Hi, the regional health fund is putting children's arms out to tender again and I want us to bid. It's a body-powered below-elbow prosthesis with a gripping five-fingered hand, for children who lack the left hand but have a good elbow. No battery, nothing to charge. Reckon on 300 a year, each made to its wearer's measure. The fund compares price and upkeep, so aim for the lower middle of the market, and the clinic's own bench must be able to renew the parts that wear with hand tools. We're a small prosthetics workshop: no tooling that only pays off in thousands, and two people to put everything together.

Work to this reference child. The sound arm is 300 mm from elbow axis to fingertips, with a hand 110 long and 65 across the knuckles; match those within 5 mm. The stump ends 90 mm from the elbow axis and is 47 by 43 with its sock on. The upper arm is 54 across. Stay under 400 g, and under 95 mm across the elbow so that it goes through a sleeve. The elbow must still bend to 105 degrees, and the child has to put the arm on with one hand.

The hand should pinch with 10 N for no more than 2 N m from any joint of the child's, and never with more than 20 N. It should hold 1 kg and grip handles from 20 to 30 mm. The child wants to grip with the arm reaching over a table and with it bent toward the mouth, and to change between the two without tools. The other hand turns the wrist, through at least 150 degrees, and it stays where it's put. Expect playgrounds: rain, sand, sweat, 50 N on the palm, 25 N bending any fingertip backward, 5 N m against the elbow's end stops and 3 N m against the wrist's.

# The design

**What the child's arm can give**

A fingertip pad lies about 55 mm from its knuckle, and a slim finger leaves room for a tendon some 8 mm from the pin. A 10 N pinch therefore takes 10 × 55/8 = 69 N on the thumb and as much again on the opposing fingers, so about 137 N in all. Closing the empty hand draws only about 5 mm. The hand needs a strong, short pull.

A shoulder harness could give it through a 5:1 lever, at 27 N over 26 mm, and would grip with the arm straight. It loses because a child can't easily put a chest strap on with one hand. Springs that close the hand, with the child opening it, would hold without effort but can't grade the grip. So bending the elbow winds a cord that closes the digits, and small springs open them. The price is that a straight arm lets go.

**An 8 mm drum**

The cord winds onto a groove in the cuff's inner hinge boss, at a radius of 8 mm. On something thick the tendons' arm shrinks toward 6 mm, so 10 N of pinch needs 137 × 8/6 = 183 N, and the return springs take 12 N more. With 15 % for friction in the housing, the elbow gives 195 × 1.15 × 0.008 = 1.8 N m. At 11 mm it would be 2.5 N m. In return the hand needs 38 degrees of bend to shut, where 11 mm would need 27. With stretch, 10 N comes after about 44 degrees.

**One pull, five digits**

If all digits hung on one rigid yoke, the first to touch would stop the rest. A printed bar in the palm rocks on a clevis pin instead, with arms of 5 and 18 mm. The short arm gives 18/23 of the pull, about four fifths, to thumb, index and middle finger. The long arm gives the rest to ring and little finger, through a brass pulley. When those two meet nothing, the bar lands on its heel and the whole pull goes to the pinch. Index and middle finger share one tendon that slips round its pin until both pads bear.

**Fingers that don't roll up**

Each digit has a base piece and an end piece in sintered PA12, on 3.5 mm knuckle pins and 3 mm outer pins. At the outer joint the tendon runs only 3.2 mm from the pin. A load F on an index pad, 30 mm beyond that pin, needs 6.6 F in the tendon, which curls the joint with 6.6 × 3.2 = 21 mm × F. That is less than 30, so the joint stays on its opening stop. With an arm of 5 mm it would curl. Ribbed silicone covers give the pads their grip.

Torsion springs of 0.5 mm stainless wire open both joints. A 25 N push backward on the middle fingertip acts 62 mm from the knuckle's pin, and the stop lies about 5 mm from it: some 310 N on a face 1.15 mm deep, about 26 MPa.

**A limit on the pinch**

With a plain cord, a child pushing 5 N m would pull 625 N and pinch with 46 N. So the cord pulls a plunger inside an aluminium shuttle, held by a spring of 2 mm valve-spring wire. At about 5.6 N/mm and 35.5 mm of compression, it starts to give near 199 N, just above the 195 N for something thick. It has 19.5 mm of travel. With the cord at its tightest setting and the digits blocked open, the elbow winds (118 − 4) × π/180 × 8 = 15.9 mm, so the plunger never bottoms. The cord then carries 199 + 15.9 × 5.6 = 288 N, but with the tendons' arm near 6 mm that is only some 15 N of pinch. A hand shut on something thin has already used 5.2 mm of the cord, so it gets 199 + 10.7 × 5.6 = 259 N, which is 19 N of pinch. The spring reaches some 1,330 MPa, so its wire is shot-peened and preset; whether it keeps its force over the years is to be tested.

**The wrist turns round the cord**

A cord outside the wrist, 20 mm off its axis, would be dragged 31 mm round it in a quarter turn, which changes its length and so the grip. So the cord runs through the middle. A hollow spigot in hard-anodised 6061-T6 turns in a 15 mm acetal bush, and the 16 mm shuttle slides inside it. This puts the long spring where the wrist already takes the room. The nut behind ends 120 mm from the elbow and the socket's nose 95 mm, which leaves 25 mm for the cord's housing to bend outward at R25.

Two sprung balls drop into dimples every 30 degrees. They hold 2 × 14 × tan 30° × 15.8 = 0.26 N m, and friction adds to that. A pin in an arc groove stops the turn. At 3 N m it sees 192 N along only 3.5 mm of the groove's flat end, so the nylon will bed in there.

**Elbow hinges and the dial**

Each hinge has a stainless seat pressed into the forearm's ear, with a sleeve clamped to it by an M3 screw. The cuff turns on that sleeve in an acetal bush. The sleeve is 0.5 mm longer than the bush needs, so tightening can't lock the joint. Lugs on both cuff arms stop the travel: 5 N m puts 266 N on each if they share it evenly, over 3.6 × 3.9 mm, 19 MPa.

A ratchet dial on the cuff sets where closing starts. One of its 14 teeth winds 2.6 mm of cord, or 18.6 degrees of elbow. Over five clicks, closing starts between 4 and 97 degrees. The undercut teeth are drawn into mesh by the cord. Turning winds in; lifting the knob 2 mm with the arm straight lets out.

**Shells to measure**

Every forearm, socket, cuff and palm differs, so a mould would serve one child. These pieces are sintered in PA12, and only the seats of pressed metal pieces and bushes are reamed. The forearm wall is 2.5 mm with 17 vents, the separate socket 2 mm. Pivot seats, sleeves, spigot, nut and shuttle are turned, the last three with some work on the mill. Screws, inserts, circlip, wave washers, cords and the lined Bowden housing are bought. A 32 mm hook strap closes the padded cuff and has no buckle to thread.

**Assembly and renewing the cords**

Seats, bush and detents go into the forearm first. The digits are pinned up with their springs and set into the palm, where one axle carries middle, ring and little finger. The bar goes in next, and the loaded shuttle slides in from the wrist. Clevis pin and cover close the bay. Ring and spigot are screwed on, and the hand is pushed into the forearm and held by the nut. Housing, socket and finished cuff follow.

To renew the main cord, the bench removes the palm cover and clevis pin, pushes the shuttle back and moves the bar aside. The cord's nipple then slides out forward, and the big spring stays shut in. The other end comes out with the dial knob. Knuckle pins are tapped M2 so that a screw draws them.

**Check against the brief**

- Length: met, 299 mm to the middle fingertip; the hand is 109 long and 67 wide.
- Fit to stump and upper arm: met on the reference sizes: the socket's mouth is 47 by 43 mm inside, the padded cuff 54. A much longer stump would take the housing's room.
- Mass under 400 g: 330 g estimated, to be weighed.
- Width at the elbow: met, 85 mm.
- Elbow bend: met, 118 degrees.
- Putting on with one hand: to be tested.
- 10 N for 2 N m: met on something thin, not yet shown on something thick. When only the three pinching digits touch, on something thin, it takes (137 + 12) × 1.15 × 0.008 = 1.4 N m. If ring and little finger also hold something, the cord needs about 175 + 12 = 187 N, which is 1.7 N m. A pinch on something thick takes 1.8, which leaves a tenth for the tendons' friction in the hand; that has still to be measured. All five digits round something thick would take (183 × 23/18 + 12) × 1.15 × 0.008 = 2.3 N m, and some 60 degrees more bend because the big spring gives way first, but that is gripping a handle, for which the brief names no effort.
- Never above 20 N: 19 N by these sums, to be confirmed on a finished hand. The limit is 2 × 137 = 274 N in the cord of a shut hand, so a spring 5 % too strong, at 272 N, still keeps it; it must be ordered to that tolerance.
- 1 kg: a 10 N pinch needs a friction of 0.49 at the pads; to be tested.
- Handles of 20 to 30 mm: by outline the hand takes about 15 to 37; to be tested. A wide cup won't fit.
- Table and mouth: partly met. On the tightest click closing starts with the arm all but straight, and 10 N comes at about 48 degrees. Toward the mouth, the click that starts closing at 60 degrees gives 10 N at about 104. On the two looser ones it would come past the stop. The dial changes between table and mouth without tools. Whether 48 degrees reaches far enough over the child's table is a question for the buyer, to be answered before release.
- Wrist: 180 degrees, met; its hold is to be tested. The balls alone hold 1 kg only up to 26 mm off the axis, so they may need stronger springs.
- Elbow and wrist stops: to be tested, as is 50 N on the palm. The elbow's lugs see 19 MPa if they share the load but 38 if one bears alone, not far below the 45 or so at which the nylon yields; if the test crushes them, they need more area. The wrist's groove will bed in; its ends must be rounded to fit the pin.
- 25 N on a fingertip: to be tested. I expect the first such push to bed the knuckle in by about 0.6 mm at the tip, and failure near 37 N. If it beds in further, its ledge must be deepened.
- Rain, sand and sweat: stainless steel, nylon and acetal suit them, but nothing is sealed, the big spring has only its zinc coating, and the wrist nut, plunger and spring seat are bare aluminium, which should be anodised like the spigot; to be tested.
- Service with hand tools: met for the main cord, to be tested for the tendons and for the cuff's glued pad and sewn strap. A worn tip is changed with its end piece.
- Price, tooling and labour: not costed. The silicone tips need three moulds; these and two people's hours for 300 arms must be worked out before the bid.

design.py (build123d, millimetres) builds the pieces and their assembly, and ends with product, the parts list, where each made piece names the folder of its shop programs. Its other words: bodies: what moves as one, the first standing still; joins: how the copies of a body hold; joints: a tree, each at 0 in the pose drawn; stops: copies that meet at the end of a range; couples: gears, screws, belts and cables; followers: pushed along until they touch; springs: their two ends; cables: drawn only; order: each copy with the way it comes from, and how far; show: about six seconds of the product at work; stands: false if it is held, hung or bolted down; mounted: what a wall, door or bench holds; carries: the load of its use; yearly: how many are made in a year; spec: the ratings, loads, sizes and flows of such a product; drives: what moves each axis; tools: tool points with their payload. Part 1 of 3:

FILE: design.py
"""Cord-driven below-elbow prosthesis for a child's left arm.

Bending the elbow winds a cord onto a drum on the cuff. The cord pulls a sprung shuttle in the wrist, and a bar in the palm shares that
pull: four fifths to thumb, index and middle finger, which pinch, one fifth to the other two, which wrap. When those two meet nothing, the
bar lands on its heel and all the pull goes to the pinch. Torsion springs open the digits, and a ratchet dial on the cuff sets the angle at
which closing starts. The hand is shut 38 degrees after that, and pinches with 10 N after 44 (1.4 N m at the elbow, 1.8 on something thick).
From 199 N the shuttle's spring gives way. It has more travel than the elbow winds with the dial on its stop, so whatever the hand holds,
the cord carries 288 N and the pinch is 19 N at most.
"""

import functools
import math
from bisect import bisect
from collections import namedtuple
from itertools import accumulate

from build123d import *


CUT, KEEP = Mode.SUBTRACT, Mode.INTERSECT
UP = (Align.CENTER, Align.CENTER, Align.MIN)
DOWN = (Align.CENTER, Align.CENTER, Align.MAX)
FAR = 120  # reach of a trimming cut

# ---- Skeleton. Lofts are rows of (x, y0, y1, z0, z1, fullness, height of the widest line).
ELBOW_HEIGHT = 43.2
ELBOW_BENT, ELBOW_MOST = 60, 118  # from straight: as it stands, and on its stop, with the dial just clear of the forearm
ELBOW_TO_PALM = 190
WRIST_ROLL, WRIST_TURN = -10, 90  # as it stands, and its travel each way from there

# ---- Digits: x toward the tip, y along the pins, z toward the back of the hand
PIN_RUN, KNUCKLE_HUB, JOINT_HUB = 0.2, 2.3, 1.8  # play on a pin; from the pin to the outside of its hub
JOINT_PIN, PIN_BULGE, DRIFT_HOLE = 12, 0.08, 1.2  # ISO 8745: three grooves swell the end that goes in last
REST = 23  # bend of every joint on its opening stop
CHEEK_R = 3.7
SEAM_BACK, HOOD_END, SHOULDER_END, GLINT_END, GLINT_W = 2.8, 108, 62, 125, 2.8  # the seam on the back of a middle joint; the spring shows in it
ROUND_PLAY, SIDE_PLAY = 0.4, 0.3
TENDON_D, TENDON_HOLE, NOTCH_W, NOTCH_H = 1, 2, 2.2, 1.7
LIP_ANGLE = 32  # a tendon crosses each joint from one round lip to the next; they lie this far below the x axis
BASE_LIP, JOINT_LIP = 13, 7.5  # from the pin: the tendon's arm is about 8 at a pinching knuckle, and 3.2 at the outer joint
KNOT_D, KNOT_NECK, KNOT_AT, KNOT_DROP = 3.6, 1.6, 13.5, 0.7  # a knot's pocket, and the hole that it can't pass
FIXED_LEG, MOVING_LEG, LEG_FLOOR, LEG_SLIT, SPRING_WAY = 8.5, 5.5, 0.6, 1, 255  # a spring goes in from that angle
WINDOW_W = 1.2
TIP_WALL, TIP_START, TIP_SIDE, TIP_RISE = 1.2, 9.5, 2.2, 0.8  # the pad slopes up to the tip
TIP_KEY_D, TIP_KEY_AT, KNOT_WINDOW = 2, 9, 4.2  # the silicone runs through the core, this far from the tip
RIB_COUNT, RIB_FIRST, RIB_PITCH, RIB_GAP, RIB_DEPTH = 7, 3.2, 2.1, 0.8, 0.45

Spring = namedtuple("Spring", "wire coil turns pitch preload slot")
Hinge = namedtuple("Hinge", "pin hub barrel lip over spring")  # barrel, lip: radii; over: degrees that a lip runs on past its crest
KNUCKLE = Hinge(3.5, KNUCKLE_HUB, 5.6, 3, 6, Spring(0.5, 5, 10, 0.53, 105, 6.3))  # 6.7 N mm open, 11.9 at full flex
JOINT = Hinge(3, JOINT_HUB, 4.9, 1.5, 20, Spring(0.5, 4, 7, 0.53, 35, 4.6))  # 3.9 N mm open, 11.7 at full flex

# width, fork, tip: across the knuckle, the outer joint and the tip; end, cap, dome: lengths of the end piece, of its cap and of its round end;
# entry: the side from which pin and knot go in; flex: travel of the knuckle and of the outer joint
Kind = namedtuple("Kind", "width fork tip height tongue end cap taper dome entry flex")
FINGER = Kind(11.4, 12.7, 10, 11, 7.7, 36, 14.5, 0.7, 11, 1, (81, 69))
LITTLE = Kind(10.8, 12, 9.4, 10.2, 7.3, 30, 12, 0.7, 10, 1, FINGER.flex)
THUMB = Kind(12.7, 12.7, 11.4, 10.6, 7.7, 38, 17, 1.6, 14, -1, (63, 60))

# base: length of the base piece; at: its pin in the hand; twist: from that pin to the outer one; lip: from that pin to the palm's lip;
# shut: both joints, with the hand shut on nothing. The knuckles lean toward each other, so that three pads meet.
Digit = namedtuple("Digit", "name kind base at splay droop roll twist lip shut")
KNUCKLE_SPLAY, KNUCKLE_DROOP, KNUCKLE_ROLL = -6.5, 10, -6
MIDDLE_AT, RING_STEP, LITTLE_STEP = Vector(52, 4.9, 13.4), 14.7, 28.4  # three knuckles share one axle
KNUCKLE_LINE = Vector(0, 1, 0).rotate(Axis.X, KNUCKLE_ROLL).rotate(Axis.Y, KNUCKLE_DROOP).rotate(Axis.Z, KNUCKLE_SPLAY)
ON_AXLE = KNUCKLE_SPLAY, KNUCKLE_DROOP, KNUCKLE_ROLL, 0
DIGITS = [
    Digit("Index", FINGER, 24, Vector(47.6, -15.1, 12.4), -13, 9.5, 25, -22, 18, (22.9, 0)),
    Digit("Middle", FINGER, 27, MIDDLE_AT, *ON_AXLE, 15, (22.1, 0)),
    Digit("Ring", FINGER, 24, MIDDLE_AT + KNUCKLE_LINE * RING_STEP, *ON_AXLE, 11.5, (75, 11)),
    Digit("Little", LITTLE, 23, MIDDLE_AT + KNUCKLE_LINE * LITTLE_STEP, *ON_AXLE, 11.5, (75, 11)),
    Digit("Thumb", THUMB, 28, Vector(43, -29, -32), 4, 32, 150, 0, 15, (24, 0)),
]
INDEX_DIGIT, MIDDLE_DIGIT, RING_DIGIT, LITTLE_DIGIT, THUMB_DIGIT = DIGITS
AXLE_LENGTH, AXLE_END = 45, 8.2  # its outer end, from the little finger's middle
KNUCKLE_PIN, INDEX_PIN_END, THUMB_PIN_END, PIN_ROOM = 18, 8.2, 9.6, 0.5
PIN_KNURL, PULLER, PULLER_PITCH, PULLER_TAP, PULLER_DRILL = 2, 2, 0.4, 4, 5.5  # the outer end of each is knurled, and an M2 screw in it draws it out

# ---- Palm: x toward the fingers, y toward the little finger, z toward the back
WRIST_R = 19.5
PALM_SKEW, PALM_TWIST = -0.19, -0.05  # the sections swing round to the knuckles, degrees a mm
PALM_ROWS = [
    (0, -WRIST_R, WRIST_R, -WRIST_R, WRIST_R, (2, 2), 0),
    (6, -21.5, 22, -19.5, 19.8, (2.05, 2.1), 0.5),
    (15, -24, 27, -17, 21, (2.2, 2.4), 2),
    (28, -25.5, 33, -11, 22, (2.6, 2.8), 5),
    (40, -25.3, 39, -5, 21.9, (2.9, 3.2), 7.5),
    (49, -25, 42.2, 1, 20.7, (3.5, 4), 9.5),
    (62, -24.8, 42.4, 3, 17.5, (3.8, 5), 9.5),
]
THENAR_AIM, THENAR_BLEND = (-26, 44, 109), 9  # the thumb post, from the thumb's knuckle: splay, droop and roll
THENAR_TWIST, THENAR_TURN, THENAR_NECK = 1.5, 18, -34  # degrees a mm; and how much more it turns from its neck on
THENAR_ROWS = [
    (-48, -9.5, 8, -10, 2.5, 2.2, -4),
    (-39, -14, 14, -8.5, 8.3, 2.2, -1),
    (-31, -15.3, 17, -8, 11.3, 2.2, 1.5),
    (-23, -14, 18, -9, 12.9, 2.2, 2),
    (-15, -11.8, 16.5, -11.3, 13, 2.3, 1.3),
    (-7, -10.5, 13, -11, 11, 2.5, 0.3),
    (0, -9.8, 10.5, -8.8, 8.4, 2.8, 0),
    (7, -9.6, 10.2, -8, 6.5, 3, -0.5),
]
BUMP_LONG, BUMP_R, BUMP_AT = 13, 6, (-3, 0, 2.3)  # the knuckle over each finger
HOOD_R, HOOD_EDGE, THUMB_HOOD_EDGE = 7.5, 2.6, 3.4  # its curved front edge

# ---- Balancer bay
BAY_ROLL, BAY_HALF, BAY_FLOOR = 12, 5.3, 4.3  # half the clear height; where the cover parts
BAY_PLAN = [(7, -12), (7, 17), (12.5, 22.4), (33, 23), (33, 15), (28, 2), (27.7, -6.5), (25.5, -9), (22, -12)]
SWEEP_PLAN, SWEEP_SPAN = [(12, 21.5), (30, 21.5), (41, 33.5)], (-2, 1)  # the little finger's tendon swings through here as the pulley runs back
PALM_WALL, HOLLOW_SIDE = 2.5, [(0, 7), (30, 7), (42, 15), (42, 30), (0, 30)]  # x, z: the back of the hand is hollow over the bay's roof
HOLLOW_PLAN = [(9, -30), (36, -30), (36, -3), (39.5, 3), (39.5, 40), (9, 40)]  # clear of the wrist's inserts and of the knuckle springs
ROOF_WINDOW = [(9, -6.5), (24.5, -6.5), (24.5, 6.5), (9, 6.5)]  # over the shuttle: the powder comes out here
DOWEL_D, DOWEL_RUN = 3, 3.2  # ISO 2338 m6
COVER_PLAN, COVER_GAP = [(7, 45), (7, -20), (18, -20), (33, -5), (60, -5), (60, 45)], 0.25
COVER_SCREWS, COVER_GRIP, COVER_BORE = [(10.5, -16.5), (34, 9), (39.5, 24.5)], 2.4, 4.4
BAR_AT, PINCH_ARM, PINCH_AHEAD, WRAP_ARM, BAR_HALF, BAR_THICK = 20, 5, 3.5, 18, 4, 10
BAR_SLANT, HEEL, HEEL_SPAN = 21, 4.8, (3.5, 9)  # with the hand open it stands aslant; square, its heel lies on the floor of the shuttle's fork
BAR_HUB, BAR_ROCK, TOE, END_ARC = 4.6, 30, 5, (-115, 15)  # at that slant its toe meets the floor, so far out; the round of its short end
PINCH_SLOT_R, FAN_R, FAN_ARC, FAN_FLARE, WRAP_SLOT_R, BAR_SLOT = 3.6, 9, (-90, 100), 1, 7.5, 3.4  # the tendons clear the bar however it rocks
SLOT_MOUTH = -150  # from this angle on, the slot round the pinching pin is open
PINCH_LAYER = 1  # round the pinching pin, the fingers' tendon lies this far above the middle and the thumb's below
CLEVIS_HEAD, CLEVIS_HEAD_T, CLEVIS_HOLE = 5, 1, 3.1  # ISO 2341: the bar's pivot is loose, and the cover keeps it in
PULLEY_D, PULLEY_ROOT, PULLEY_W, PULLEY_GROOVE, PULLEY_BORE = 7.5, 5, 3, 1.4, 3.1
WAY_D, WAY_LEAD, WAY_BEND, WAY_FLARE = 2.6, 2.6, 4.3, 7  # a tendon's channel rounds off behind its lip, and widens to the bay
THUMB_BEND_AT, THUMB_BEND = (28.5, -9.5, -3), 8

# ---- Shuttle: z from its mouth to its fork. The cord's nipple pulls a plunger, which stands on the front wall until the spring gives way.
SHUTTLE_D, SHUTTLE_BORE, SHUTTLE_WALL, SHUTTLE_NOSE, SHUTTLE_ROOM = 16, 14, 1.5, 4, 7  # its nose stands before the bar's pivot; it has room to run this far
CLIP_GROOVE_D, CLIP_GROOVE_W, CLIP_EDGE, CLIP_T, CLIP_BACK, CLIP_LUG, CLIP_EYE = 14.6, 1.1, 1.2, 1, 2, 3.7, 1.7  # DIN 472, 14 x 1
SPRING_SEAT_D, SPRING_SEAT_T = 13.8, 1.5
OVERLOAD_D, OVERLOAD_WIRE, OVERLOAD_COILS, OVERLOAD_FREE, OVERLOAD_FITTED, OVERLOAD_TRAVEL = 13.5, 2, 19, 99.5, 64, 19.5  # 199 N fitted, 308 on its stop; valve-spring wire EN 10270-2 VDSiCr, shot-peened and preset
PLUNGER_D, PLUNGER_HEAD, PLUNGER_HEAD_T, PLUNGER_BORE, PLUNGER_DEPTH = 9, 13.6, 1.5, 6, 31
DRAW_SCREW, DRAW_PITCH, DRAW_TAP = 3, 0.5, 6  # a rod in the plunger's tail and a nut on the seat hold the spring while the clip goes in or out
NIPPLE_D, NIPPLE_L, NIPPLE_NOSE_D, NIPPLE_NOSE, NIPPLE_HOLE, NIPPLE_CUP, NIPPLE_CUP_DEPTH = 5.8, 6, 4, 7, 1.5, 4, 4  # the knot lies in the cup
TAKE_UP_D, TAKE_UP_WIRE, TAKE_UP_COILS, TAKE_UP_FREE = 5.5, 0.35, 11, 25  # with about 1 N it keeps the cord on its drum while the arm straightens
CORD_D, CORD_BORE = 1.2, 2.5

# ---- Wrist: z from the palm's face toward the elbow
RING_W, RING_REAR_R, RING_GROOVES, GROOVE_W, GROOVE_DEPTH, RING_EDGE = 13.7, 20.5, 20, 0.8, 0.6, 0.35
WRIST_GAP = 0.5
FRONT_WALL_END = 29
PILOT_D, PILOT_IN, FLANGE_D, FLANGE_T = 19, 2, 36, 4
JOURNAL_D, SPIGOT_BORE, SPIGOT_END, NUT_PITCH = 20, 16.5, 37, 1
NUT_FACE, NUT_D, NUT_COLLAR, NUT_RELIEF_D, NUT_RELIEF, NUT_SLEEVE_D, NUT_FLATS = FRONT_WALL_END + 0.7, 26, 9.5, 20.4, 1.6, 19, 13
NUT_FLOOR, HOUSING_SEAT = 2, 5  # the nut is a long cap: the shuttle runs in it, and the cord's housing stands on it
WRIST_SCREW_R, WRIST_SCREW_ANGLES, WRIST_SCREW_BORE, WRIST_SCREW_SINK = 12.7, (105, 225, 345), 5, 2.7
DETENT_R, DETENT_ANGLES, DIMPLE_D, DIMPLE_CONE, DIMPLE_STEP, DIMPLE_COUNT = 15.8, (60, 120), 2.6, 120, 30, 9
BALL_D, DETENT_HOLE, DETENT_DEPTH, DETENT_WIRE, DETENT_COILS, DETENT_FREE = 3, 3.3, 10.5, 0.6, 10, 10.5  # 14 N a ball
WRIST_STOP_R, WRIST_STOP_ANGLE, WRIST_STOP_PIN = 15.6, 270, 8
WRIST_BUSH_D, WRIST_BUSH_FLANGE, WRIST_BUSH_LIP, WRIST_BUSH_LENGTH, JOURNAL_PLAY = 23, 25.4, 1.5, 15, 0.12

# ---- Forearm: from the elbow axis, x toward the shoulder
FOREARM_FRONT, FOREARM_WALL = RING_W + WRIST_GAP - ELBOW_TO_PALM, 2.5
FOREARM_ROWS = [
    (FOREARM_FRONT, -20.6, 20.6, -20.6, 20.6, 2, 0),
    (-156, -23.5, 23.5, -23.8, 23.2, 2, 0),
    (-133, -26.4, 26.4, -25.9, 26, 2, 0),
    (-108, -29.2, 29.2, -27.8, 28.7, 2, 0),
    (-81, -31.3, 31.3, -28.9, 30.3, 2, 0),
    (-63, -32.2, 32.2, -29.6, 30.1, 2, 0),
    (-45, -32.8, 32.8, -30.6, 28.6, 2.1, 0),
    (-15, -33, 33, -31.4, 28, 2.25, 0),
    (15, -33, 33, -31.5, 28, 2.4, 0),
]
TOP_RIM = [(-62, 35), (-52, 27.5), (-41, 22), (-29, 16.7), (-15, 13.2), (0, 12)]
LIP_AT, LIP_OVAL = -10, (42.5, 27.5)  # the top rim's inner lip is cut back to this oval, where it is 1 thick
BOTTOM_RIM = [(4.1, -11.3), (-2, -14.8), (-8, -19.5), (-12, -25), (-15, -36)]
VENTS = [  # x, degrees from the top toward the body, length, width
    (-153, -13, 12.5, 9.5), (-132, -22, 14, 12), (-114, -22, 12, 7.5), (-93, -28, 13, 11.5),
    (-142, 9, 11, 9), (-122, 8, 12, 10), (-103, 4, 13, 11), (-62, -135, 6, 5),
    (-154, -153, 10, 6), (-135, -150, 13, 9), (-116, -155, 10, 6), (-97, -139, 9, 6), (-38, -156, 8, 6),
    (-141, 52, 12, 10), (-100, 38, 12, 9), (-144, 176, 11, 9), (-124, 176, 12, 10),
]
STUDS = [(-58, -41), (-68, 35), (-88, -158), (-88, 158)]  # x, degrees: the socket's screws
STUD_D, STUD_BLEND, STUD_RISE, RIM_EDGE = 6, 3, 1.2, 1.2
SOCKET_WALL, SOCKET_NOSE, SOCKET_BOSS, SOCKET_INSET, SOCKET_EDGE, SOCK_HOLE, LAND_H = 2, 24, 8, 9, 0.7, 8, 1.2
SOCKET_ROWS = [(-95, -23.5, 23.5, -21.8, 22, 2, 0), (-68, -24.7, 24.7, -23, 22.4, 2, 0), (-45, -25.5, 25.5, -24.5, 22.6, 2.05, 0), (0, -25.5, 25.5, -25, 22.6, 2.1, 0)]
HOUSING_D, HOUSING_BORE, FERRULE_D, FERRULE_L, FERRULE_PLAY = 4, 1.6, 5, 8, 0.3
HOUSING_WAY, HOUSING_BENDS = [(-105.5, 0), (-84, 26.5), (-32.5, None), (-18.5, None)], (25, 30, 60)  # x, and how far out: it ends in line with the drum
FAIRING_ROWS = [(-96, 22, 28.5, -3, 3, 2, 0), (-76, 22, 32.8, -5, 5, 2.4, 0), (-33, 26, 41.9, -5, 5, 2.6, 0), (-15.5, 26, 42.3, -5, 4.2, 2.8, 0)]  # y outward

# ---- Elbow: y from the middle of the arm
EAR_R, EAR_IN, EAR_OUT, EAR_STEP = 12, 25.8, 33.4, 29.2
EAR_WEB = [(EAR_R, EAR_IN), (-EAR_R, EAR_IN), (-50, EAR_OUT), (EAR_R, EAR_OUT)]  # x, y: the inner ear bears the cord's pull, and tapers into the wall
BOSS_R, BOSS_IN, BOSS_OUT, BOSS_TOP, BOSS_STEP = 11.3, 34, 42.5, 12, 19
BOSS_RELIEF = [(33, 4.5), (39.5, 12.5), (33, 12.5)]  # y, z: the outer arm's inner front corner is cut back above the hinge
RELIEF_RUN = [(3, 7), (13, 0), (19.8, 0)]  # x, and how far that cut is lifted clear
DRUM_BOSS_R, DRUM_BROW = 14.5, [(8, 14.7), (14, 14), (19, 10.6), (26, 8.9)]  # the inner boss is larger, and swells to the front: x, z
SEAT_D, SEAT_FLANGE, SEAT_FLANGE_T = 12, 14, 0.8  # knurled, and pressed into the ear from outside
PIVOT_D, PIVOT_BORE, PIVOT_IN, PIVOT_END = 6, 3.2, 3.5, 39  # a sleeve that the screw clamps into its seat
BUSH_D, BUSH_FLANGE, BUSH_LIP = 8, 11, 0.5
CAP_D, CAP_RECESS, CAP_FLOOR, CAP_ROOM, CAP_TOP, CAP_HOLE, CAP_EDGE = 12, 12.6, 38.5, 9.1, 0.9, 2.6, 0.6
STOP_IN, STOP_LUGS = 7.6, {-1: (-90, -25), 1: (-20, 45)}  # a lug on each arm of the cuff swings in a recess of its ear
CORD_Y, CORD_R, DRUM_ROOT, DRUM_RIM, DRUM_ARC = 36.2, 8, 1.5, 2.1, (-272, -42)  # the drum is a groove in the inner boss: its widths and its reach
ELBOW_WAVE, WRIST_WAVE, WAVE_BITE = (6.2, 9, 0.15), (20.3, 26, 0.25), 0.1  # bore, outside, strip; how far each crest is pressed

# ---- Cuff: x up the arm from the elbow axis, z forward.
CUFF_BACK, CUFF_R, ARCH_WALL, ARCH_EDGE = 5.5, 31.5, 4, 1.5  # the upper arm's axis lies behind the hinges
ARCH_R = CUFF_R + ARCH_WALL
ARCH_ROWS = [
    (8, -37.2, 37.2, -42, 36, 5, -3),
    (20, -37, 37, -42, 34, 3.2, -4),
    (34, -ARCH_R, ARCH_R, -ARCH_R - CUFF_BACK, ARCH_R - CUFF_BACK, 2, -CUFF_BACK),
    (88, -ARCH_R, ARCH_R, -ARCH_R - CUFF_BACK, ARCH_R - CUFF_BACK, 2, -CUFF_BACK),
]
ARCH_TOP = [(BOSS_TOP - 2, -11), (30, -12.5), (48, -13), (59, -8.5), (66.5, 1), (72, 14), (77, 28), (79, 42)]
INNER_ARM_MORE = [0, 6.5, 6, 3.5, 1, 0, 0, 0]  # the arm that carries the cord is wider to the rear
ARCH_UNDER = [(55, 42), (52.5, 31), (49, 22), (44, 14.5), (36, 10.5), (23, 10), (BOSS_TOP - 2, 11)]
FACING_T, PAD_T, LINING_T, STRAP_T = 1, 3, 0.5, 1.5
PAD_PLAN = [(-195, 34, 65), (-95, 35, 70), (-35, 41, 73), (35, 41, 73), (95, 35, 70), (150, 34.5, 66)]  # degrees from the front; x of both edges
PAD_CORNER, PAD_SWEEP, LINING_INSET = 7, 60, 0.8
STRAP_FROM, STRAP_W, STRAP_ARC, STRAP_TAB = 37, 32, (118, 232), 10  # sewn to one end of the facing, it hooks onto the other
PAD_SCREW_X, PAD_SCREW_ANGLE, PAD_HOLE = 66.5, 41, 4.6
PAD_NUT_D, PAD_NUT_FLANGE, PAD_NUT_T, PAD_SQUEEZED = 4.5, 9, 0.6, 0.9  # knurled, and drawn into the arch; its flange holds the facing, under the foam
CORD_TUNNEL, CORD_SLOT, BRIDGE = 2, 1.2, (20.5, 24.5)  # the cord lies in the middle of the wall, open to the inside along the arm
CORD_WAY, CORD_WINDOW = [(61, 26), (56, 44), (49, 61), (38, 75)], 3.5  # x, degrees from the front; powder is cleared through windows under the pad
ARM_WAY, DRUM_ENTRY = [(30.5, 32.8, 3), (22.5, 34.4, 1.9), (14, 35.9, -2.5)], -66

# ---- Dial: z from the arch's front
DIAL_X, DIAL_R, DIAL_BOSS_R, DIAL_SEAT, DIAL_FACE, DIAL_BLEND = 66, 11, 10.5, 3.8, 9, 3.2
DIAL_NOTCHES, NOTCH_D, NOTCH_AT, DIAL_EDGE = 8, 9, 15, 1.8
TEETH, TOOTH_H, TOOTH_IN, DIAL_LIFT = 14, 1.8, 8.2, 2
TOOTH_LAND, TOOTH_HOOK, TOOTH_PLAY = 0.9, 10, 0.5  # the crests are blunt, and the flanks are undercut so that the cord's pull draws them into mesh
CLICKS_IN, CLICKS_OUT, OVERRUN = 3, 2, 5  # from as it stands to each stop, and degrees more to clear the last crest: closing starts at 4 to 97
RIB_IN, RIB_OUT, RIB_TOP, RIB_ARC = 6.7, 7.9, 7.3, (115, 175)  # the stop stands in an arc groove of the knob, and bears the cord's side pull
CHAMBER_D, CHAMBER_FLOOR, SKIRT_END, DIAL_PLAY = 16.3, -0.2, -2.5, 0.25  # the floor is the spool's lower flange: its skirt stays in a groove when it is lifted
SPOOL_CORE, SPOOL_TOP, SPOOL_FLOOR, SPOOL_BORE, SPOOL_HOLE = 10.4, 3.5, 1.1, 7.6, 4.6
CORD_LEAVES, DEAD_TURNS = 45, 2  # where the cord leaves the spool; the turns that stay on it leave the knot under half of the pull
ANCHOR_R, ANCHOR_END, DIAL_KNOT, DIAL_KNOT_Z = 6.1, -20, 3.2, 5.2  # from there a tunnel climbs round through the flange to the knot's pocket
POST_D, POST_COLLAR, POST_HEAD, POST_HEAD_T, POST_L, POST_BORE, POST_CUP, POST_CUP_DEPTH = 3.8, 5.8, 7.2, 0.6, 7.3, 2.2, 4, 2.8
DIAL_SPRING_D, DIAL_WIRE, DIAL_COILS, DIAL_FREE = 7, 0.5, 3, 11.5
PLUG_D, PLUG_T, PLUG_DISH = 10, 1.4, 7
PLUG_NOTCH = 1.6  # to prise it out by

# ---- Standard sizes
INSERT_D, INSERT_L, INSERT_HOLE = {2: 3, 2.5: 3.5, 3: 4}, 4, 6  # heat-set inserts, by their thread
BUTTON_HEAD = {3: (5.7, 1.65, 2)}  # ISO 7380: head, height, key
SOCKET_HEAD = {2: (3.8, 2, 1.5), 2.5: (4.5, 2.5, 2)}  # ISO 4762
WASHER = 3.2, 9, 0.8  # ISO 7093 M3
PRESS, METAL_PRESS = 0.05, 0.03  # what a pin or bush is larger than its reamed seat: in nylon, in aluminium
LEAD_IN, THREAD_LEAD, DRILL_POINT = 0.4, 0.7, 140  # chamfers of turned pieces; the point of a carbide drill
CLEAR = {2: 2.4, 2.5: 2.9, 3: 3.4}  # ISO 273

# ---- Flanged turned pieces: (bore,) shank, flange, its thickness, length
WRIST_BUSH = JOURNAL_D, WRIST_BUSH_D + PRESS, WRIST_BUSH_FLANGE, WRIST_BUSH_LIP, WRIST_BUSH_LENGTH
ELBOW_BUSH = PIVOT_D, BUSH_D + PRESS, BUSH_FLANGE, BUSH_LIP, CAP_FLOOR - BOSS_IN + BUSH_LIP
PAD_NUT = PAD_NUT_D + PRESS, PAD_NUT_FLANGE, PAD_NUT_T, PAD_NUT_T + PAD_SQUEEZED + ARCH_WALL + STUD_RISE
SEAT_FACE = BOSS_IN - BUSH_LIP
PIVOT_SEAT = SEAT_D + PRESS, SEAT_FLANGE, SEAT_FLANGE_T, SEAT_FACE - EAR_IN
PIVOT_L = PIVOT_END - SEAT_FACE + PIVOT_IN
PLUNGER = PLUNGER_D, PLUNGER_HEAD, PLUNGER_HEAD_T, PLUNGER_HEAD_T + OVERLOAD_FITTED - OVERLOAD_TRAVEL
NIPPLE = NIPPLE_NOSE_D, NIPPLE_D, NIPPLE_L, NIPPLE_L + NIPPLE_NOSE

# ---- Layers of the pad: outside radius, thickness, inset of the edge, hole for each nut
FACING, FOAM, LINING = (CUFF_R, FACING_T, 0, PAD_HOLE), (CUFF_R - FACING_T, PAD_T, 0, None), (CUFF_R - FACING_T - PAD_T, LINING_T, LINING_INSET, None)

# ---- Frames
ARM = Pos(0, 0, ELBOW_HEIGHT)
CUFF = ARM * Rot(0, -ELBOW_BENT, 0)
HAND_IN_ARM = Location(Plane((-ELBOW_TO_PALM, 0, 0), x_dir=(-1, 0, 0), z_dir=(0, -1, 0))) * Rot(WRIST_ROLL, 0, 0)
WRIST_IN_HAND = Location(Plane((0, 0, 0), x_dir=(0, -1, 0), z_dir=(-1, 0, 0)))
HAND, WRIST_IN_ARM = ARM * HAND_IN_ARM, HAND_IN_ARM * WRIST_IN_HAND
WRIST = ARM * WRIST_IN_ARM
BAY = Rot(BAY_ROLL, 0, 0)
PIVOT_IN_HAND = BAY * Pos(BAR_AT, 0, 0)
BAR_IN_HAND = PIVOT_IN_HAND * Rot(0, 0, -BAR_SLANT)
PINCH_AT, WRAP_AT = (PINCH_AHEAD, -PINCH_ARM), (0, WRAP_ARM)
DIAL = Pos(DIAL_X, 0, ARCH_R - CUFF_BACK)
OUTWARD = {side: Rot(-90 * side, 0, 0) for side in (-1, 1)}  # z along the elbow axis: -1 the outer hinge, 1 the one by the body
HOUSING_PLANE = Rot(-math.degrees(math.atan2(CORD_R, CORD_Y)), 0, 0)
BENT = Rot(0, REST, 0)
FLIP = Rot(180, 0, 0)


def aimed(at, splay, droop, roll):
    return Pos(at) * Rot(0, 0, splay) * Rot(0, droop, 0) * Rot(roll, 0, 0)


def base_frame(digit):
    """The base piece of a digit, in the hand."""
    return aimed(digit.at, digit.splay, digit.droop, digit.roll)


def root_frame(digit):
    """The palm's half of its knuckle."""
    return base_frame(digit) * BENT.inverse()


def fork_in_base(digit):
    return Pos(digit.base, 0, 0) * Rot(digit.twist, 0, 0)


def fork_frame(digit):
    return base_frame(digit) * fork_in_base(digit)


def end_frame(digit):
    return fork_frame(digit) * BENT


def point(frame, *xyz):
    return (frame * Pos(*xyz)).position


def way(frame, *xyz):
    return (point(frame, *xyz) - frame.position).normalized()


def polar(r, degrees):
    return r * math.cos(math.radians(degrees)), r * math.sin(math.radians(degrees))


def ease(x, start, end):
    """Rises smoothly from 0 at start to 1 at end."""
    return (1 - math.cos(math.pi * min(max((x - start) / (end - start), 0), 1))) / 2


def on_forearm(x, degrees):
    """z points out of the forearm there."""
    return Pos(x, 0, 0) * Rot(-degrees, 0, 0)


def on_cuff(x, degrees, r):
    return Pos(x, 0, -CUFF_BACK) * Rot(-degrees, 0, 0) * Pos(0, 0, r)


# ---- Derived sizes
def bevels(kind):
    """The palm side of each half of a joint is cut back so far that the two meet at full flex: at the knuckle, at the outer joint."""
    return [(180 - REST - flex) / 2 for flex in kind.flex]


def crest(hinge, reach, side, d=TENDON_D):
    """The middle of a cord or channel of that size, where it lies on a lip. side: 1 in the moving half, -1 in the fixed one."""
    x, z = polar(reach, -LIP_ANGLE)
    return Vector(side * x, 0, z + hinge.lip + d / 2)


def tendon_draw(digit):
    """From open to shut: the lips close in, and the tendon wraps further round them."""
    def length(hinge, a, b, bend):
        gap = math.radians(180 - 2 * LIP_ANGLE - REST - bend)
        return math.sqrt(a * a + b * b - 2 * a * b * math.cos(gap)) + (hinge.lip + TENDON_D / 2) * math.radians(bend)

    return sum(length(*lips, 0) - length(*lips, bend) for lips, bend in zip(((KNUCKLE, digit.lip, BASE_LIP), (JOINT, JOINT_LIP, JOINT_LIP)), digit.shut))


STRAND, LOOP = (PULLEY_ROOT + TENDON_D) / 2, (DOWEL_D + TENDON_D) / 2
PINCH_DRAW = tendon_draw(INDEX_DIGIT) / 0.95  # the tendons meet the bar aslant
MAIN_DRAW = PINCH_DRAW + PINCH_AHEAD - Vector(PINCH_AT).rotate(Axis.Z, -BAR_SLANT).X  # the pinching pin comes forward as the bar turns square
CLOSING, WINDING = ELBOW_MOST - ELBOW_BENT, math.radians(CORD_R)  # cord for each degree; as the dial is set, closing starts at the bend at which the arm stands
SEAT_AT = CLIP_EDGE + CLIP_T
SHUTTLE_DEPTH = SEAT_AT + SPRING_SEAT_T + OVERLOAD_FITTED + PLUNGER_HEAD_T
FORK_FLOOR, FORK_GAP = SHUTTLE_DEPTH + SHUTTLE_WALL, BAR_THICK + 0.5
SHUTTLE_PIVOT = FORK_FLOOR + HEEL
SHUTTLE_L = SHUTTLE_PIVOT + SHUTTLE_NOSE
NUT_ROOM = SHUTTLE_PIVOT - BAR_AT + SHUTTLE_ROOM
NUT_END = NUT_ROOM + NUT_FLOOR + HOUSING_SEAT
DIMPLE_DEPTH = DIMPLE_D / 2 / math.tan(math.radians(DIMPLE_CONE / 2))
BALL_Z = RING_W - DIMPLE_DEPTH + BALL_D / 2 / math.sin(math.radians(DIMPLE_CONE / 2))
DETENT_SEAT = math.sqrt(BALL_D**2 - (BALL_D - 2 * DETENT_WIRE) ** 2) / 2
DETENT_FITTED = RING_W + WRIST_GAP + DETENT_DEPTH - BALL_Z - DETENT_SEAT
DIAL_FITTED = POST_L - POST_HEAD_T - SPOOL_FLOOR
CLICK, SPOOL_R = 360 / TEETH, (SPOOL_CORE + CORD_D) / 2
UNHOOK = math.degrees(TOOTH_H * math.tan(math.radians(TOOTH_HOOK)) / TOOTH_IN)  # the knob turns on so far as it is lifted
DIAL_TURN = -CLICKS_IN * CLICK - OVERRUN, CLICKS_OUT * CLICK + OVERRUN  # it winds clockwise


# ---- Lofts
def section(x, y0, y1, z0, z1, n, mid):
    """The outline across x. n: 2 an ellipse, 3 full, 6 nearly square; above and below the widest line."""
    y, half, edges = (y0 + y1) / 2, (y1 - y0) / 2, []
    for high, power in zip((z1 - mid, z0 - mid), n):
        turns = [k * math.pi / 400 for k in range(401)]
        rise = [abs(math.sin(t)) ** (2 / power) if 0 < k < 400 else 0 for k, t in enumerate(turns)]
        fine = [Vector(x, y + half * math.copysign(abs(math.cos(t)) ** (2 / power), math.cos(t)), mid + high * r) for t, r in zip(turns, rise)]
        run = [0, *accumulate((b - a).length for a, b in zip(fine, fine[1:]))]
        spots = [(bisect(run, s := run[-1] * k / 12) - 1, s) for k in range(1, 12)]
        points = [fine[0], *(fine[i] + (fine[i + 1] - fine[i]) * ((s - run[i]) / (run[i + 1] - run[i])) for i, s in spots), fine[-1]]
        ways = [Vector(0, 0, sign * high).normalized() * (run[-1] / 12) for sign in (1, -1)]
        edges.append(Edge.make_spline(points, ways, parameters=list(range(13)), scale=False))
    return Wire(edges)


def rounded(row, depth):
    """Rows that close an end with a dome of that depth."""
    x, y0, y1, z0, z1, n, mid = row
    y = (y0 + y1) / 2
    return [(x + depth * (1 - math.sqrt(1 - f * f)), y + (y0 - y) * f, y + (y1 - y) * f, mid + (z0 - mid) * f, mid + (z1 - mid) * f, n, mid)
            for f in (0.12, 0.2, 0.3, 0.4, 0.5, 0.6, 0.7, 0.8, 0.87, 0.93, 0.97, 0.99, 1)]


def even(rows, count=22):
    """Rows at even steps, on curves that pass through the given ones and never overshoot them."""
    flat = [(*r[:5], *(r[5] if isinstance(r[5], tuple) else (r[5], r[5])), r[6]) for r in rows]
    steps = [math.hypot(b[0] - a[0], max(abs(v - u) for u, v in zip(a[1:5], b[1:5]))) for a, b in zip(flat, flat[1:])]
    rates = [[(v - u) / h for u, v in zip(a, b)] for a, b, h in zip(flat, flat[1:], steps)]
    slopes = [rates[0], *([2 * p * q / (p + q) if p * q > 0 else 0 for p, q in zip(a, b)] for a, b in zip(rates, rates[1:])), rates[-1]]
    out = []
    for i in range(count):
        s, k = i * sum(steps) / (count - 1), 0
        while k < len(steps) - 1 and s > steps[k]:
            s, k = s - steps[k], k + 1
        t, h = s / steps[k], steps[k]
        r = [(1 + 2 * t) * (1 - t) ** 2 * a + t * (1 - t) ** 2 * h * p + t * t * (3 - 2 * t) * b + t * t * (t - 1) * h * q
             for a, b, p, q in zip(flat[k], flat[k + 1], slopes[k], slopes[k + 1])]
        out.append((*r[:5], (r[5], r[6]), r[7]))
    return out


def body(rows, wall=0.0, start=0.0, end=0.0, twist=lambda x: 0, skew=0.0):
    """A smooth solid along x through rows. start, end: the depth of a rounded end. With wall: the room inside, which runs past an open end."""
    rows = [(r[0], r[1] + wall, r[2] - wall, r[3] + wall, r[4] - wall, *r[5:]) for r in rows]
    for sign, depth in ((1, start), (-1, end)):
        first, *rest = rows[::sign]
        first = (first[0] + sign * (wall if depth else -bool(wall)), *first[1:])
        rows = ((rounded(first, sign * (depth - wall)) if depth else [first]) + rest)[::sign]
    return Solid.make_loft([Pos(r[0], 0, 0) * Rot(twist(r[0]), 0, skew * r[0]) * section(0, *r[1:]) for r in even(rows)])


def skin_radius(solid, frame):
    """How far out along the frame's z the solid's surface lies."""
    ray = Axis(frame.position, way(frame, 0, 0, 1))
    return max((p - ray.position).dot(ray.direction) for p, _ in solid.find_intersection_points(ray))


# ---- Plain tools
def outline(*steps):
    """A face through points; a pair of points is an arc through the first to the second, a list is a spline."""
    here, edges = Vector(steps[0]), []
    for step in (*steps[1:], steps[0]):
        if isinstance(step, list):
            edges.append(Edge.make_spline([here, *map(Vector, step)]))
        elif isinstance(step[0], tuple):
            edges.append(Edge.make_three_point_arc(here, *step))
        elif (Vector(step) - here).length > 1e-6:
            edges.append(Edge.make_line(here, step))
        here = edges[-1] @ 1
    return Face(Wire(edges))


def arc(r, start, end):
    """Steps of an outline along a circle about the origin."""
    return polar(r, start), (polar(r, (start + end) / 2), polar(r, end))


def sector(r0, r1, start, end):
    return outline(*arc(r0, start, end), *arc(r1, end, start))


def slot_face(length, width):
    x, y = (length - width) / 2, width / 2
    return outline((-x, -y), (x, -y), ((x + y, 0), (x, y)), (-x, y), ((-x - y, 0), (-x, -y)))


def band(face, y0, y1):
    """A side view (x, z), drawn out from y0 to y1."""
    return Solid.extrude(Plane.XZ.offset(-y0) * face, (0, y1 - y0, 0))


def slab(face, z0, z1):
    return Solid.extrude(Pos(0, 0, z0) * face, (0, 0, z1 - z0))


def rod(d, start, end):
    start, end = Vector(start), Vector(end)
    return Solid.make_cylinder(d / 2, (end - start).length, Plane(start, z_dir=end - start))


def funnel(d, start, end, flare):
    """A channel that widens from d by the angle flare all round."""
    length = (end - start).length
    return Solid.make_cone(d / 2, d / 2 + length * math.tan(math.radians(flare)), length, Plane(start, z_dir=end - start))


def bore(d, z0, z1, x=0.0, y=0.0):
    return rod(d, (x, y, z0), (x, y, z1))


def pipe(d, path):
    return Solid.sweep(Face(Wire.make_circle(d / 2, Plane(path @ 0, z_dir=path % 0))), path)


def eased(points, radii):
    """The edges of a way through points, with its corners rounded."""
    edges, here = [], points[0]
    for before, corner, after, r in zip(points, points[1:], points[2:], radii):
        back, on = (before - corner).normalized(), (after - corner).normalized()
        reach = r / math.tan(math.radians(back.get_angle(on) / 2))
        edges += [Edge.make_line(here, corner + back * reach), Edge.make_tangent_arc(corner + back * reach, -back, here := corner + on * reach)]
    return [*edges, Edge.make_line(here, points[-1])]


def turned(*steps):
    """A solid of revolution about z, from its half section (r, z)."""
    return Solid.revolve(Plane.XZ * outline(*steps), 360, Axis.Z)


def drilled(d, z0, z1):
    """A blind hole that is full size from z0 to z1, and ends in the drill's point."""
    return turned((0, z0), (d / 2, z0), (d / 2, z1), (0, z1 + math.copysign(d / 2 / math.tan(math.radians(DRILL_POINT / 2)), z1 - z0)))


# ---- The two halves of a digit joint
def lip_notch(hinge, reach, side):
    """The tendon's way out over its lip. side: 1 in the moving half, -1 in the fixed one."""
    x, z = polar(reach, -LIP_ANGLE)
    on_lip = lambda degrees: (side * (x + polar(hinge.lip, degrees)[0]), z + polar(hinge.lip, degrees)[1])
    behind, front, roof = on_lip(90 - hinge.over), on_lip(180), z + hinge.lip + NOTCH_H
    notch = outline((0, min(roof, -NOTCH_W)), (behind[0], roof), behind, (on_lip(135), front), (front[0], z - 5), (0, z - 5))
    return band(notch, -NOTCH_W / 2, NOTCH_W / 2)


def head_cuts(hinge, bevel, reach):
    """What shapes the moving half: hood, barrel, stop face, hub, bevel, and the room for spring, pin and tendon."""
    spring, hood, stop = hinge.spring, REST + HOOD_END, REST + 180
    back = [*arc(KNUCKLE.barrel, 90, hood), *arc(hinge.barrel, hood, stop)] if hinge is JOINT else arc(hinge.barrel, 90, stop)
    waste = outline((0, 15), *back, *arc(hinge.pin / 2 + hinge.hub, stop, 360 - bevel), polar(20, -bevel), (-15, -15), (-15, 15))
    top, half = (spring.coil + spring.wire) / 2, spring.slot / 2
    room, (dx, dz) = top + SIDE_PLAY, polar(15, SPRING_WAY)
    (x0, z0), x1 = polar(room, SPRING_WAY - 90), MOVING_LEG + 0.5
    slot = outline(*arc(room, SPRING_WAY - 90, math.degrees(math.asin(top / room))), (x1, top), (x1 + dx, top + dz), (x0 + dx, z0 + dz))
    slit = Rot(0, 0, REST) * outline((0, room - 0.1), (-10, room - 0.1), (-10, -2), (0, -2))  # its roof keeps the spring wound until the joint is pinned
    return [band(waste, -10, 10), band(slot, -half, half), band(slit, -half, LEG_SLIT - half), lip_notch(hinge, reach, 1), rod(hinge.pin + PIN_RUN, (0, -10, 0), (0, 10, 0))]


def seat_cuts(hinge, bevel, reach, width):
    """What shapes the fixed half: the room for the barrel, the ledge that stops it, the pocket for the spring's leg and the tendon's lip."""
    spring, barrel = hinge.spring, hinge.barrel + ROUND_PLAY
    room = outline(*arc(barrel, 90, 180), *arc(hinge.pin / 2 + hinge.hub + ROUND_PLAY, 180, 180 + bevel), polar(16, 180 + bevel), (12, -16), (12, barrel))
    top, end = (spring.coil + spring.wire) / 2, -FIXED_LEG - 1
    pocket = outline((0, LEG_FLOOR), (end, LEG_FLOOR), (end, top), (0, top))
    return [band(room, -width / 2 - SIDE_PLAY, width / 2 + SIDE_PLAY), band(pocket, -spring.slot / 2, spring.slot / 2), lip_notch(hinge, reach, -1)]


def pin_end(kind):
    """Where a middle joint's pin ends, in its blind cheek."""
    return kind.entry * (kind.fork / 2 - JOINT_PIN)


def base_piece(digit):
    kind, length, fork = digit.kind, digit.base, fork_in_base(digit)
    w, f, h = kind.width / 2, kind.fork / 2, kind.height / 2
    rows = [(-7, -w, w, -h, h, 3, 0), (3, -w, w, -h, h, 3, 0), (0.5 * length, -f - 0.1, f + 0.1, -h - 0.9, h + 0.6, 3, 0),
            (length - 2, -f, f, -h, h + 0.3, 3.2, 0), (length + 6, -f, f, -h, h, 3.2, 0)]
    seam, (knuckle, middle) = math.degrees(math.acos(-SEAM_BACK / JOINT.barrel)), bevels(kind)
    cheeks = outline((-SEAM_BACK, 15), *arc(JOINT.barrel, seam, middle - 180), polar(15, middle - 180), (15, -15), (15, 15))
    first, last = crest(KNUCKLE, BASE_LIP, 1, TENDON_HOLE - 0.1), point(fork, crest(JOINT, JOINT_LIP, -1, TENDON_HOLE - 0.1))
    with BuildPart() as part:
        add(body(rows, twist=lambda x: digit.twist * ease(x, CHEEK_R, length - CHEEK_R)))
        add(head_cuts(KNUCKLE, knuckle, BASE_LIP), mode=CUT)
        with Locations(fork):
            add(band(cheeks, -10, 10), mode=CUT)
            add(seat_cuts(JOINT, middle, JOINT_LIP, kind.tongue), mode=CUT)
            add([rod(JOINT.pin, (0, pin_end(kind) - 0.1 * kind.entry, 0), (0, 10 * kind.entry, 0)), rod(DRIFT_HOLE, (0, -10, 0), (0, 10, 0))], mode=CUT)
        add(rod(TENDON_HOLE, first, last), mode=CUT)
        if kind is THUMB:
            with BuildSketch(Plane.XY.offset(first.Z)):  # threading window
                with Locations(((first.X + last.X) / 2, 0)):
                    SlotOverall((last.X - first.X) / 2, WINDOW_W)
            extrude(amount=-h, mode=CUT)
    return part.part


@functools.cache
def end_skin(kind, wall=0.0):
    """The end of a digit with its tip cover on."""
    w, t, h, length = kind.fork / 2, kind.tip / 2, kind.height / 2, kind.end
    rows = [(-7, -w, w, -h, h, 3.2, 0), (1, -w, w, -h, h, 3.2, 0), (0.36 * length, -t - 0.55, t + 0.55, -h + 0.4, h + 0.4 - kind.taper / 2, 2.8, 0.3),
            (length, -t, t, -h + 1, h - kind.taper, (2.3, 2.8), TIP_RISE)]
    return body(rows, wall, end=kind.dome)


def tip_region(kind):
    """Where the silicone lies: all round the tip, and back along the pad."""
    cap = kind.end - kind.cap
    side = outline((FAR, 15), (cap, 15), (cap, TIP_SIDE + 2), ((cap - 0.6, TIP_SIDE + 0.6), (cap - 2, TIP_SIDE)), (TIP_START + 4, TIP_SIDE),
                   ((TIP_START + 1.2, TIP_SIDE - 1.2), (TIP_START, TIP_SIDE - 4)), (TIP_START, -15), (FAR, -15))
    return band(side, -15, 15)


def end_core(kind):
    """The skin, sunk where the silicone lies."""
    return end_skin(kind) - (tip_region(kind) - end_skin(kind, TIP_WALL))


def tip_key(kind):
    return rod(TIP_KEY_D, (kind.end - TIP_KEY_AT, -10, 0), (kind.end - TIP_KEY_AT, 10, 0))


def knot_pocket(kind, d):
    return rod(d, (KNOT_AT, -kind.entry * KNOT_D / 2, -KNOT_DROP), (KNOT_AT, kind.entry * 10, -KNOT_DROP))


def end_piece(kind):
    _, middle = bevels(kind)
    shoulder = outline(polar(15, SHOULDER_END), *arc(JOINT.barrel + ROUND_PLAY, SHOULDER_END, -middle), polar(15, -middle), (-15, -15), (-15, 15))
    with BuildPart() as part:
        add(end_core(kind))
        add(head_cuts(JOINT, middle, JOINT_LIP), mode=CUT)
        add(band(sector(1, 8, REST + HOOD_END, REST + GLINT_END), -GLINT_W / 2, GLINT_W / 2), mode=CUT)
        add([band(shoulder, side * kind.tongue / 2, side * 10) for side in (-1, 1)], mode=CUT)
        add(rod(KNOT_NECK, crest(JOINT, JOINT_LIP, 1, KNOT_NECK - 0.1), (KNOT_AT, 0, -KNOT_DROP)), mode=CUT)
        add([knot_pocket(kind, KNOT_D), tip_key(kind)], mode=CUT)
    return part.part


def tip_waste(kind):
    """The grooves between the ribs, and the window over the tendon's knot."""
    ribs = [x for k in range(RIB_COUNT) if (x := kind.end - RIB_FIRST - k * RIB_PITCH) > KNOT_AT + KNOT_D]
    with BuildPart() as grooves:
        with Locations(*[(x, 0, -0.8) for x in ribs]):
            Box(RIB_GAP, 20, 10, align=DOWN)
        add(end_skin(kind, RIB_DEPTH), mode=CUT)
    return [*grooves.solids(), (knot_pocket(kind, KNOT_WINDOW) - end_skin(kind, TIP_WALL)).solid()]


def tip_cover(kind):
    with BuildPart() as part:
        add(end_skin(kind))
        add(tip_region(kind), mode=KEEP)
        add(end_skin(kind, TIP_WALL) - tip_key(kind), mode=CUT)
        add(tip_waste(kind), mode=CUT)
    return part.part


@functools.cache
def spring_path(spring):
    """Leg, coil, leg; closing the joint winds it tighter."""
    height = spring.pitch * (spring.turns + REST / 360)
    coil = Plane((0, -height / 2, 0), x_dir=(0, 0, 1), z_dir=(0, 1, 0)) * Edge.make_helix(spring.pitch, height, spring.coil / 2)
    first, last = coil @ 0, coil @ 1
    return Wire([Edge.make_line(first - Vector(FIXED_LEG, 0, 0), first), coil, Edge.make_line(last, last + way(BENT, 1, 0, 0) * MOVING_LEG)])


def torsion_spring(spring):
    with BuildPart() as part:
        add(pipe(spring.wire, spring_path(spring)))
    return part.part


def make_index_finger_base():
    return base_piece(INDEX_DIGIT)


def make_middle_finger_base():
    return base_piece(MIDDLE_DIGIT)


def make_ring_finger_base():
    return base_piece(RING_DIGIT)


def make_little_finger_base():
    return base_piece(LITTLE_DIGIT)


def make_thumb_base():
    return base_piece(THUMB_DIGIT)


def make_finger_end():
    return end_piece(FINGER)


def make_little_finger_end():
    return end_piece(LITTLE)


def make_thumb_end():
    return end_piece(THUMB)


def make_finger_tip():
    return tip_cover(FINGER)


def make_little_finger_tip():
    return tip_cover(LITTLE)


def make_thumb_tip():
    return tip_cover(THUMB)


def make_knuckle_spring():
    return torsion_spring(KNUCKLE.spring)


def make_joint_spring():
    return torsion_spring(JOINT.spring)


def drawable_pin(length):
    with BuildPart() as part:
        add(dowel(KNUCKLE.pin, length))
        add([bore(PULLER, 0, PULLER_TAP), drilled(PULLER - PULLER_PITCH, 0, PULLER_DRILL)], mode=CUT)
    return part.part


def make_knuckle_axle():
    return drawable_pin(AXLE_LENGTH)


def make_knuckle_pin():
    return drawable_pin(KNUCKLE_PIN)

# ---- Palm
def tendon_end(digit):
    """Where a tendon meets the bar: on one side of the pinching pin or of the pulley; the thumb's is spliced round that pin."""
    at, side, z = {"Index": (PINCH_AT, -LOOP, PINCH_LAYER), "Middle": (PINCH_AT, LOOP, PINCH_LAYER), "Thumb": (PINCH_AT, 0, -PINCH_LAYER),
                   "Ring": (WRAP_AT, -STRAND, 0), "Little": (WRAP_AT, STRAND, 0)}[digit.name]
    return point(BAR_IN_HAND * Pos(at) * Rot(0, 0, BAR_SLANT), 0, side, z)


def tendon_way(digit):
    """The edges of its channel in the palm, from its lip to the bar."""
    lip, thumb = crest(KNUCKLE, digit.lip, -1, WAY_D - 0.2), digit is THUMB_DIGIT
    corners = [point(root_frame(digit), lip - Vector(x, 0, 0)) for x in (0, WAY_LEAD)] + [Vector(THUMB_BEND_AT)] * thumb
    return eased([*corners, tendon_end(digit)], (WAY_BEND, THUMB_BEND))


def knuckle_front(digit, y, depth):
    """What is cut away before a knuckle, at y along its pin: the back rounds down to the cheeks, and the palm side is bevelled to that depth."""
    slope = math.atan(math.tan(math.radians(bevels(digit.kind)[0] + REST)) / math.cos(math.radians(digit.roll)))
    corner = polar(depth, face := math.degrees(slope) - 0.2 - REST - 180)
    waste = outline((20, 18), (-12, 15), ((-1.5, 7.8), polar(CHEEK_R, 35)), arc(CHEEK_R, 35, face)[1], corner, (corner[0] + 6, corner[1] - 8), (20, corner[1] - 8))
    return aimed(point(root_frame(digit), 0, y, 0), KNUCKLE_SPLAY, digit.droop - REST, 0) * (Plane.XZ * waste.outer_wire())


def hand_back(wall=0.0):
    return body(PALM_ROWS, wall, twist=lambda x: PALM_TWIST * x, skew=PALM_SKEW)


@functools.cache
def hand_shell():
    """Palm and cover as one, with the knuckles cut and the bay hollowed."""
    back = hand_back()
    thenar = aimed(THUMB_DIGIT.at, *THENAR_AIM) * body(THENAR_ROWS, twist=lambda x: THENAR_TWIST * x + THENAR_TURN * ease(x, THENAR_NECK, 0))
    stations = [(INDEX_DIGIT, -13, 9), (INDEX_DIGIT, 8, 34), (MIDDLE_DIGIT, -9, 34), (MIDDLE_DIGIT, 45, 34)]
    post_end = outline((20, 20), (CHEEK_R + 1, 20), *arc(CHEEK_R, 0, face := bevels(THUMB)[0] - 180), polar(22, face), (20, -22))
    bump = Solid.revolve(Face(Wire([Edge.make_ellipse(BUMP_LONG, BUMP_R, start_angle=0, end_angle=180), Edge.make_line((-BUMP_LONG, 0), (BUMP_LONG, 0))])), 360, Axis.X)
    with BuildPart() as part:
        add([back, thenar])
        fillet(new_edges(back, thenar, combined=part.part), THENAR_BLEND)
        add(Solid.make_loft([knuckle_front(*station) for station in stations], ruled=True), mode=CUT)
        add(root_frame(THUMB_DIGIT) * band(post_end, -14, 14), mode=CUT)
        add([root_frame(d) * Pos(BUMP_AT) * Rot(-90, 0, 0) * bump for d in DIGITS[:4]])
        for digit in DIGITS:
            half = digit.kind.width / 2 + SIDE_PLAY
            edge = THUMB_HOOD_EDGE if digit is THUMB_DIGIT else HOOD_EDGE
            corner = edge - HOOD_R + math.sqrt(HOOD_R**2 - half**2)
            with Locations(root_frame(digit)):
                add(seat_cuts(KNUCKLE, bevels(digit.kind)[0], digit.lip, digit.kind.width), mode=CUT)
                add(slab(outline((12, -half), (12, half), (corner, half), ((edge, 0), (corner, -half))), 2, 15), mode=CUT)
            *bends, last = tendon_way(digit)
            add([pipe(WAY_D, Wire(bends)), funnel(WAY_D + 0.1, last @ 0 - last % 0 * 0.2, last @ 1, WAY_FLARE)], mode=CUT)
        add(BAY * slab(outline(*BAY_PLAN), -BAY_HALF, BAY_HALF), mode=CUT)
        add(BAY * slab(outline(*SWEEP_PLAN), *SWEEP_SPAN), mode=CUT)
        add(WRIST_IN_HAND * bore(SHUTTLE_D + 2 * SIDE_PLAY, 1, -BAR_AT - SHUTTLE_NOSE - 0.5), mode=CUT)  # the shuttle's track
    return part.part


def cover_region(gap):
    return BAY * slab(Face(outline(*COVER_PLAN).outer_wire().offset_2d(gap)), -BAY_FLOOR, -FAR)


def knuckle_pins():
    """The axle, the index pin and the thumb pin: each frame stands at the outer end, with z inward."""
    pin = namedtuple("Pin", "frame length")
    return [pin(root_frame(LITTLE_DIGIT) * Pos(0, AXLE_END, 0) * Rot(90, 0, 0), AXLE_LENGTH),
            *[pin(root_frame(d) * Pos(0, -end, 0) * Rot(-90, 0, 0), KNUCKLE_PIN) for d, end in ((INDEX_DIGIT, INDEX_PIN_END), (THUMB_DIGIT, THUMB_PIN_END))]]


def make_palm():
    with BuildPart() as part:
        add(hand_shell())
        add(cover_region(COVER_GAP), mode=CUT)
        hollow = BAY * (band(outline(*HOLLOW_SIDE), -FAR, FAR) & slab(outline(*HOLLOW_PLAN), 0, FAR))
        add([hand_back(PALM_WALL) & hollow, BAY * slab(outline(*ROOF_WINDOW), 0, SHUTTLE_D / 2)], mode=CUT)
        add([BAY * bore(INSERT_D[2], -BAY_FLOOR - 1, INSERT_HOLE - BAY_FLOOR, x, y) for x, y in COVER_SCREWS], mode=CUT)
        with Locations(WRIST_IN_HAND):
            add(bore(PILOT_D + 0.2, 1, -PILOT_IN - 0.1), mode=CUT)
            add([bore(INSERT_D[2.5], 1, -INSERT_HOLE, *polar(WRIST_SCREW_R, a)) for a in WRIST_SCREW_ANGLES], mode=CUT)
        add([pin.frame * drilled(KNUCKLE.pin - PRESS, -5, pin.length + PIN_ROOM) for pin in knuckle_pins()], mode=CUT)
    return part.part


def make_palm_cover():
    with BuildPart() as part:
        add(hand_shell())
        add(cover_region(0.01), mode=KEEP)
        head_way = Pos(-SHUTTLE_ROOM / 2, 0) * slot_face(SHUTTLE_ROOM + CLEVIS_HEAD + 1, CLEVIS_HEAD + 1)
        add(PIVOT_IN_HAND * slab(head_way, 0, -SHUTTLE_D / 2 - CLEVIS_HEAD_T - SIDE_PLAY), mode=CUT)  # for the head of the bar's pivot
        for x, y in COVER_SCREWS:
            add([BAY * bore(CLEAR[2], 0, -30, x, y), BAY * bore(COVER_BORE, -BAY_FLOOR - COVER_GRIP, -30, x, y)], mode=CUT)
    return part.part


def bar_holes():
    """Place and size."""
    return (PINCH_AT, DOWEL_D - PRESS), ((0, 0), DOWEL_RUN), (WRAP_AT, DOWEL_D - PRESS)


def make_balance_bar():
    (first, last), half = HEEL_SPAN, BAR_SLOT / 2
    fan = outline((0, -half), (LOOP, -half), (PINCH_SLOT_R + 1, -half - FAN_FLARE), (FAN_R, -half - FAN_FLARE),
                  (FAN_R, half + FAN_FLARE), (PINCH_SLOT_R + 1, half + FAN_FLARE), (LOOP, half), (0, half))
    toe, short_end = Vector(-HEEL, -TOE).rotate(Axis.Z, BAR_ROCK), [Vector(PINCH_AT) + polar(BAR_HALF, a) for a in END_ARC]
    with BuildPart() as part:
        with BuildSketch():
            for end in (PINCH_AT, WRAP_AT):
                SlotCenterPoint(Vector(end) / 2, end, 2 * BAR_HALF)
            Circle(BAR_HUB)
            Polygon(WRAP_AT, (-BAR_HALF, WRAP_ARM), (-HEEL, last), (-HEEL, first), (-BAR_HUB, 0), polar(BAR_HUB, 180 + BAR_ROCK), toe, *short_end, (BAR_HALF, last), align=None)
        extrude(amount=BAR_THICK / 2, both=True)
        for at, r in ((PINCH_AT, PINCH_SLOT_R), (WRAP_AT, WRAP_SLOT_R)):
            with Locations(at):
                Cylinder(r, BAR_SLOT, mode=CUT)
        add(Pos(PINCH_AT) * Rot(0, 0, FAN_ARC[0]) * Solid.revolve(Plane.XZ * fan, FAN_ARC[1] - FAN_ARC[0], Axis.Z), mode=CUT)
        add(Pos(PINCH_AT) * slab(sector(LOOP, FAN_R, SLOT_MOUTH, FAN_ARC[0]), -half, half), mode=CUT)
        for at, d in bar_holes():
            with Locations(at):
                Hole(d / 2)
    return part.part


def make_pulley():
    with BuildPart() as part:
        Cylinder(PULLEY_D / 2, PULLEY_W, align=UP)
        with BuildSketch(Plane.XY.offset(PULLEY_W / 2)):
            Circle(PULLEY_D)
            Circle(PULLEY_ROOT / 2, mode=CUT)
        extrude(amount=PULLEY_GROOVE / 2, both=True, mode=CUT)
        Hole(PULLEY_BORE / 2)
    return part.part


def shuttle_profile():
    """(r, z) from its mouth to its nose."""
    r = SHUTTLE_D / 2
    return [(r - LEAD_IN, 0), (r, LEAD_IN), (r, SHUTTLE_L - LEAD_IN), (r - LEAD_IN, SHUTTLE_L)]


def make_shuttle():
    """With the bar unpinned, the cord's nipple slides out through the front wall into the open bay, and the spring stays shut in."""
    with BuildPart() as part:
        add(turned((0, 0), *shuttle_profile(), (0, SHUTTLE_L)))
        add([bore(SHUTTLE_BORE, 0, SHUTTLE_DEPTH), bore(CLIP_GROOVE_D, CLIP_EDGE, CLIP_EDGE + CLIP_GROOVE_W), bore(PLUNGER_BORE, 0, SHUTTLE_L)], mode=CUT)
        with Locations((0, 0, FORK_FLOOR)):
            Box(2 * SHUTTLE_D, FORK_GAP, SHUTTLE_D, align=UP, mode=CUT)
        add(rod(CLEVIS_HOLE, (0, -10, SHUTTLE_PIVOT), (0, 10, SHUTTLE_PIVOT)), mode=CUT)
    return part.part


def make_spring_seat():
    return ring(CLEAR[DRAW_SCREW], SPRING_SEAT_D, SPRING_SEAT_T)


def make_overload_spring():
    return ring(OVERLOAD_D - 2 * OVERLOAD_WIRE, OVERLOAD_D, OVERLOAD_FITTED)


def make_plunger():
    with BuildPart() as part:
        add(flanged_bush(CORD_BORE, *PLUNGER))
        add([bore(PLUNGER_BORE, 0, PLUNGER_DEPTH), bore(DRAW_SCREW, PLUNGER[-1] - DRAW_TAP, PLUNGER[-1])], mode=CUT)
    return part.part
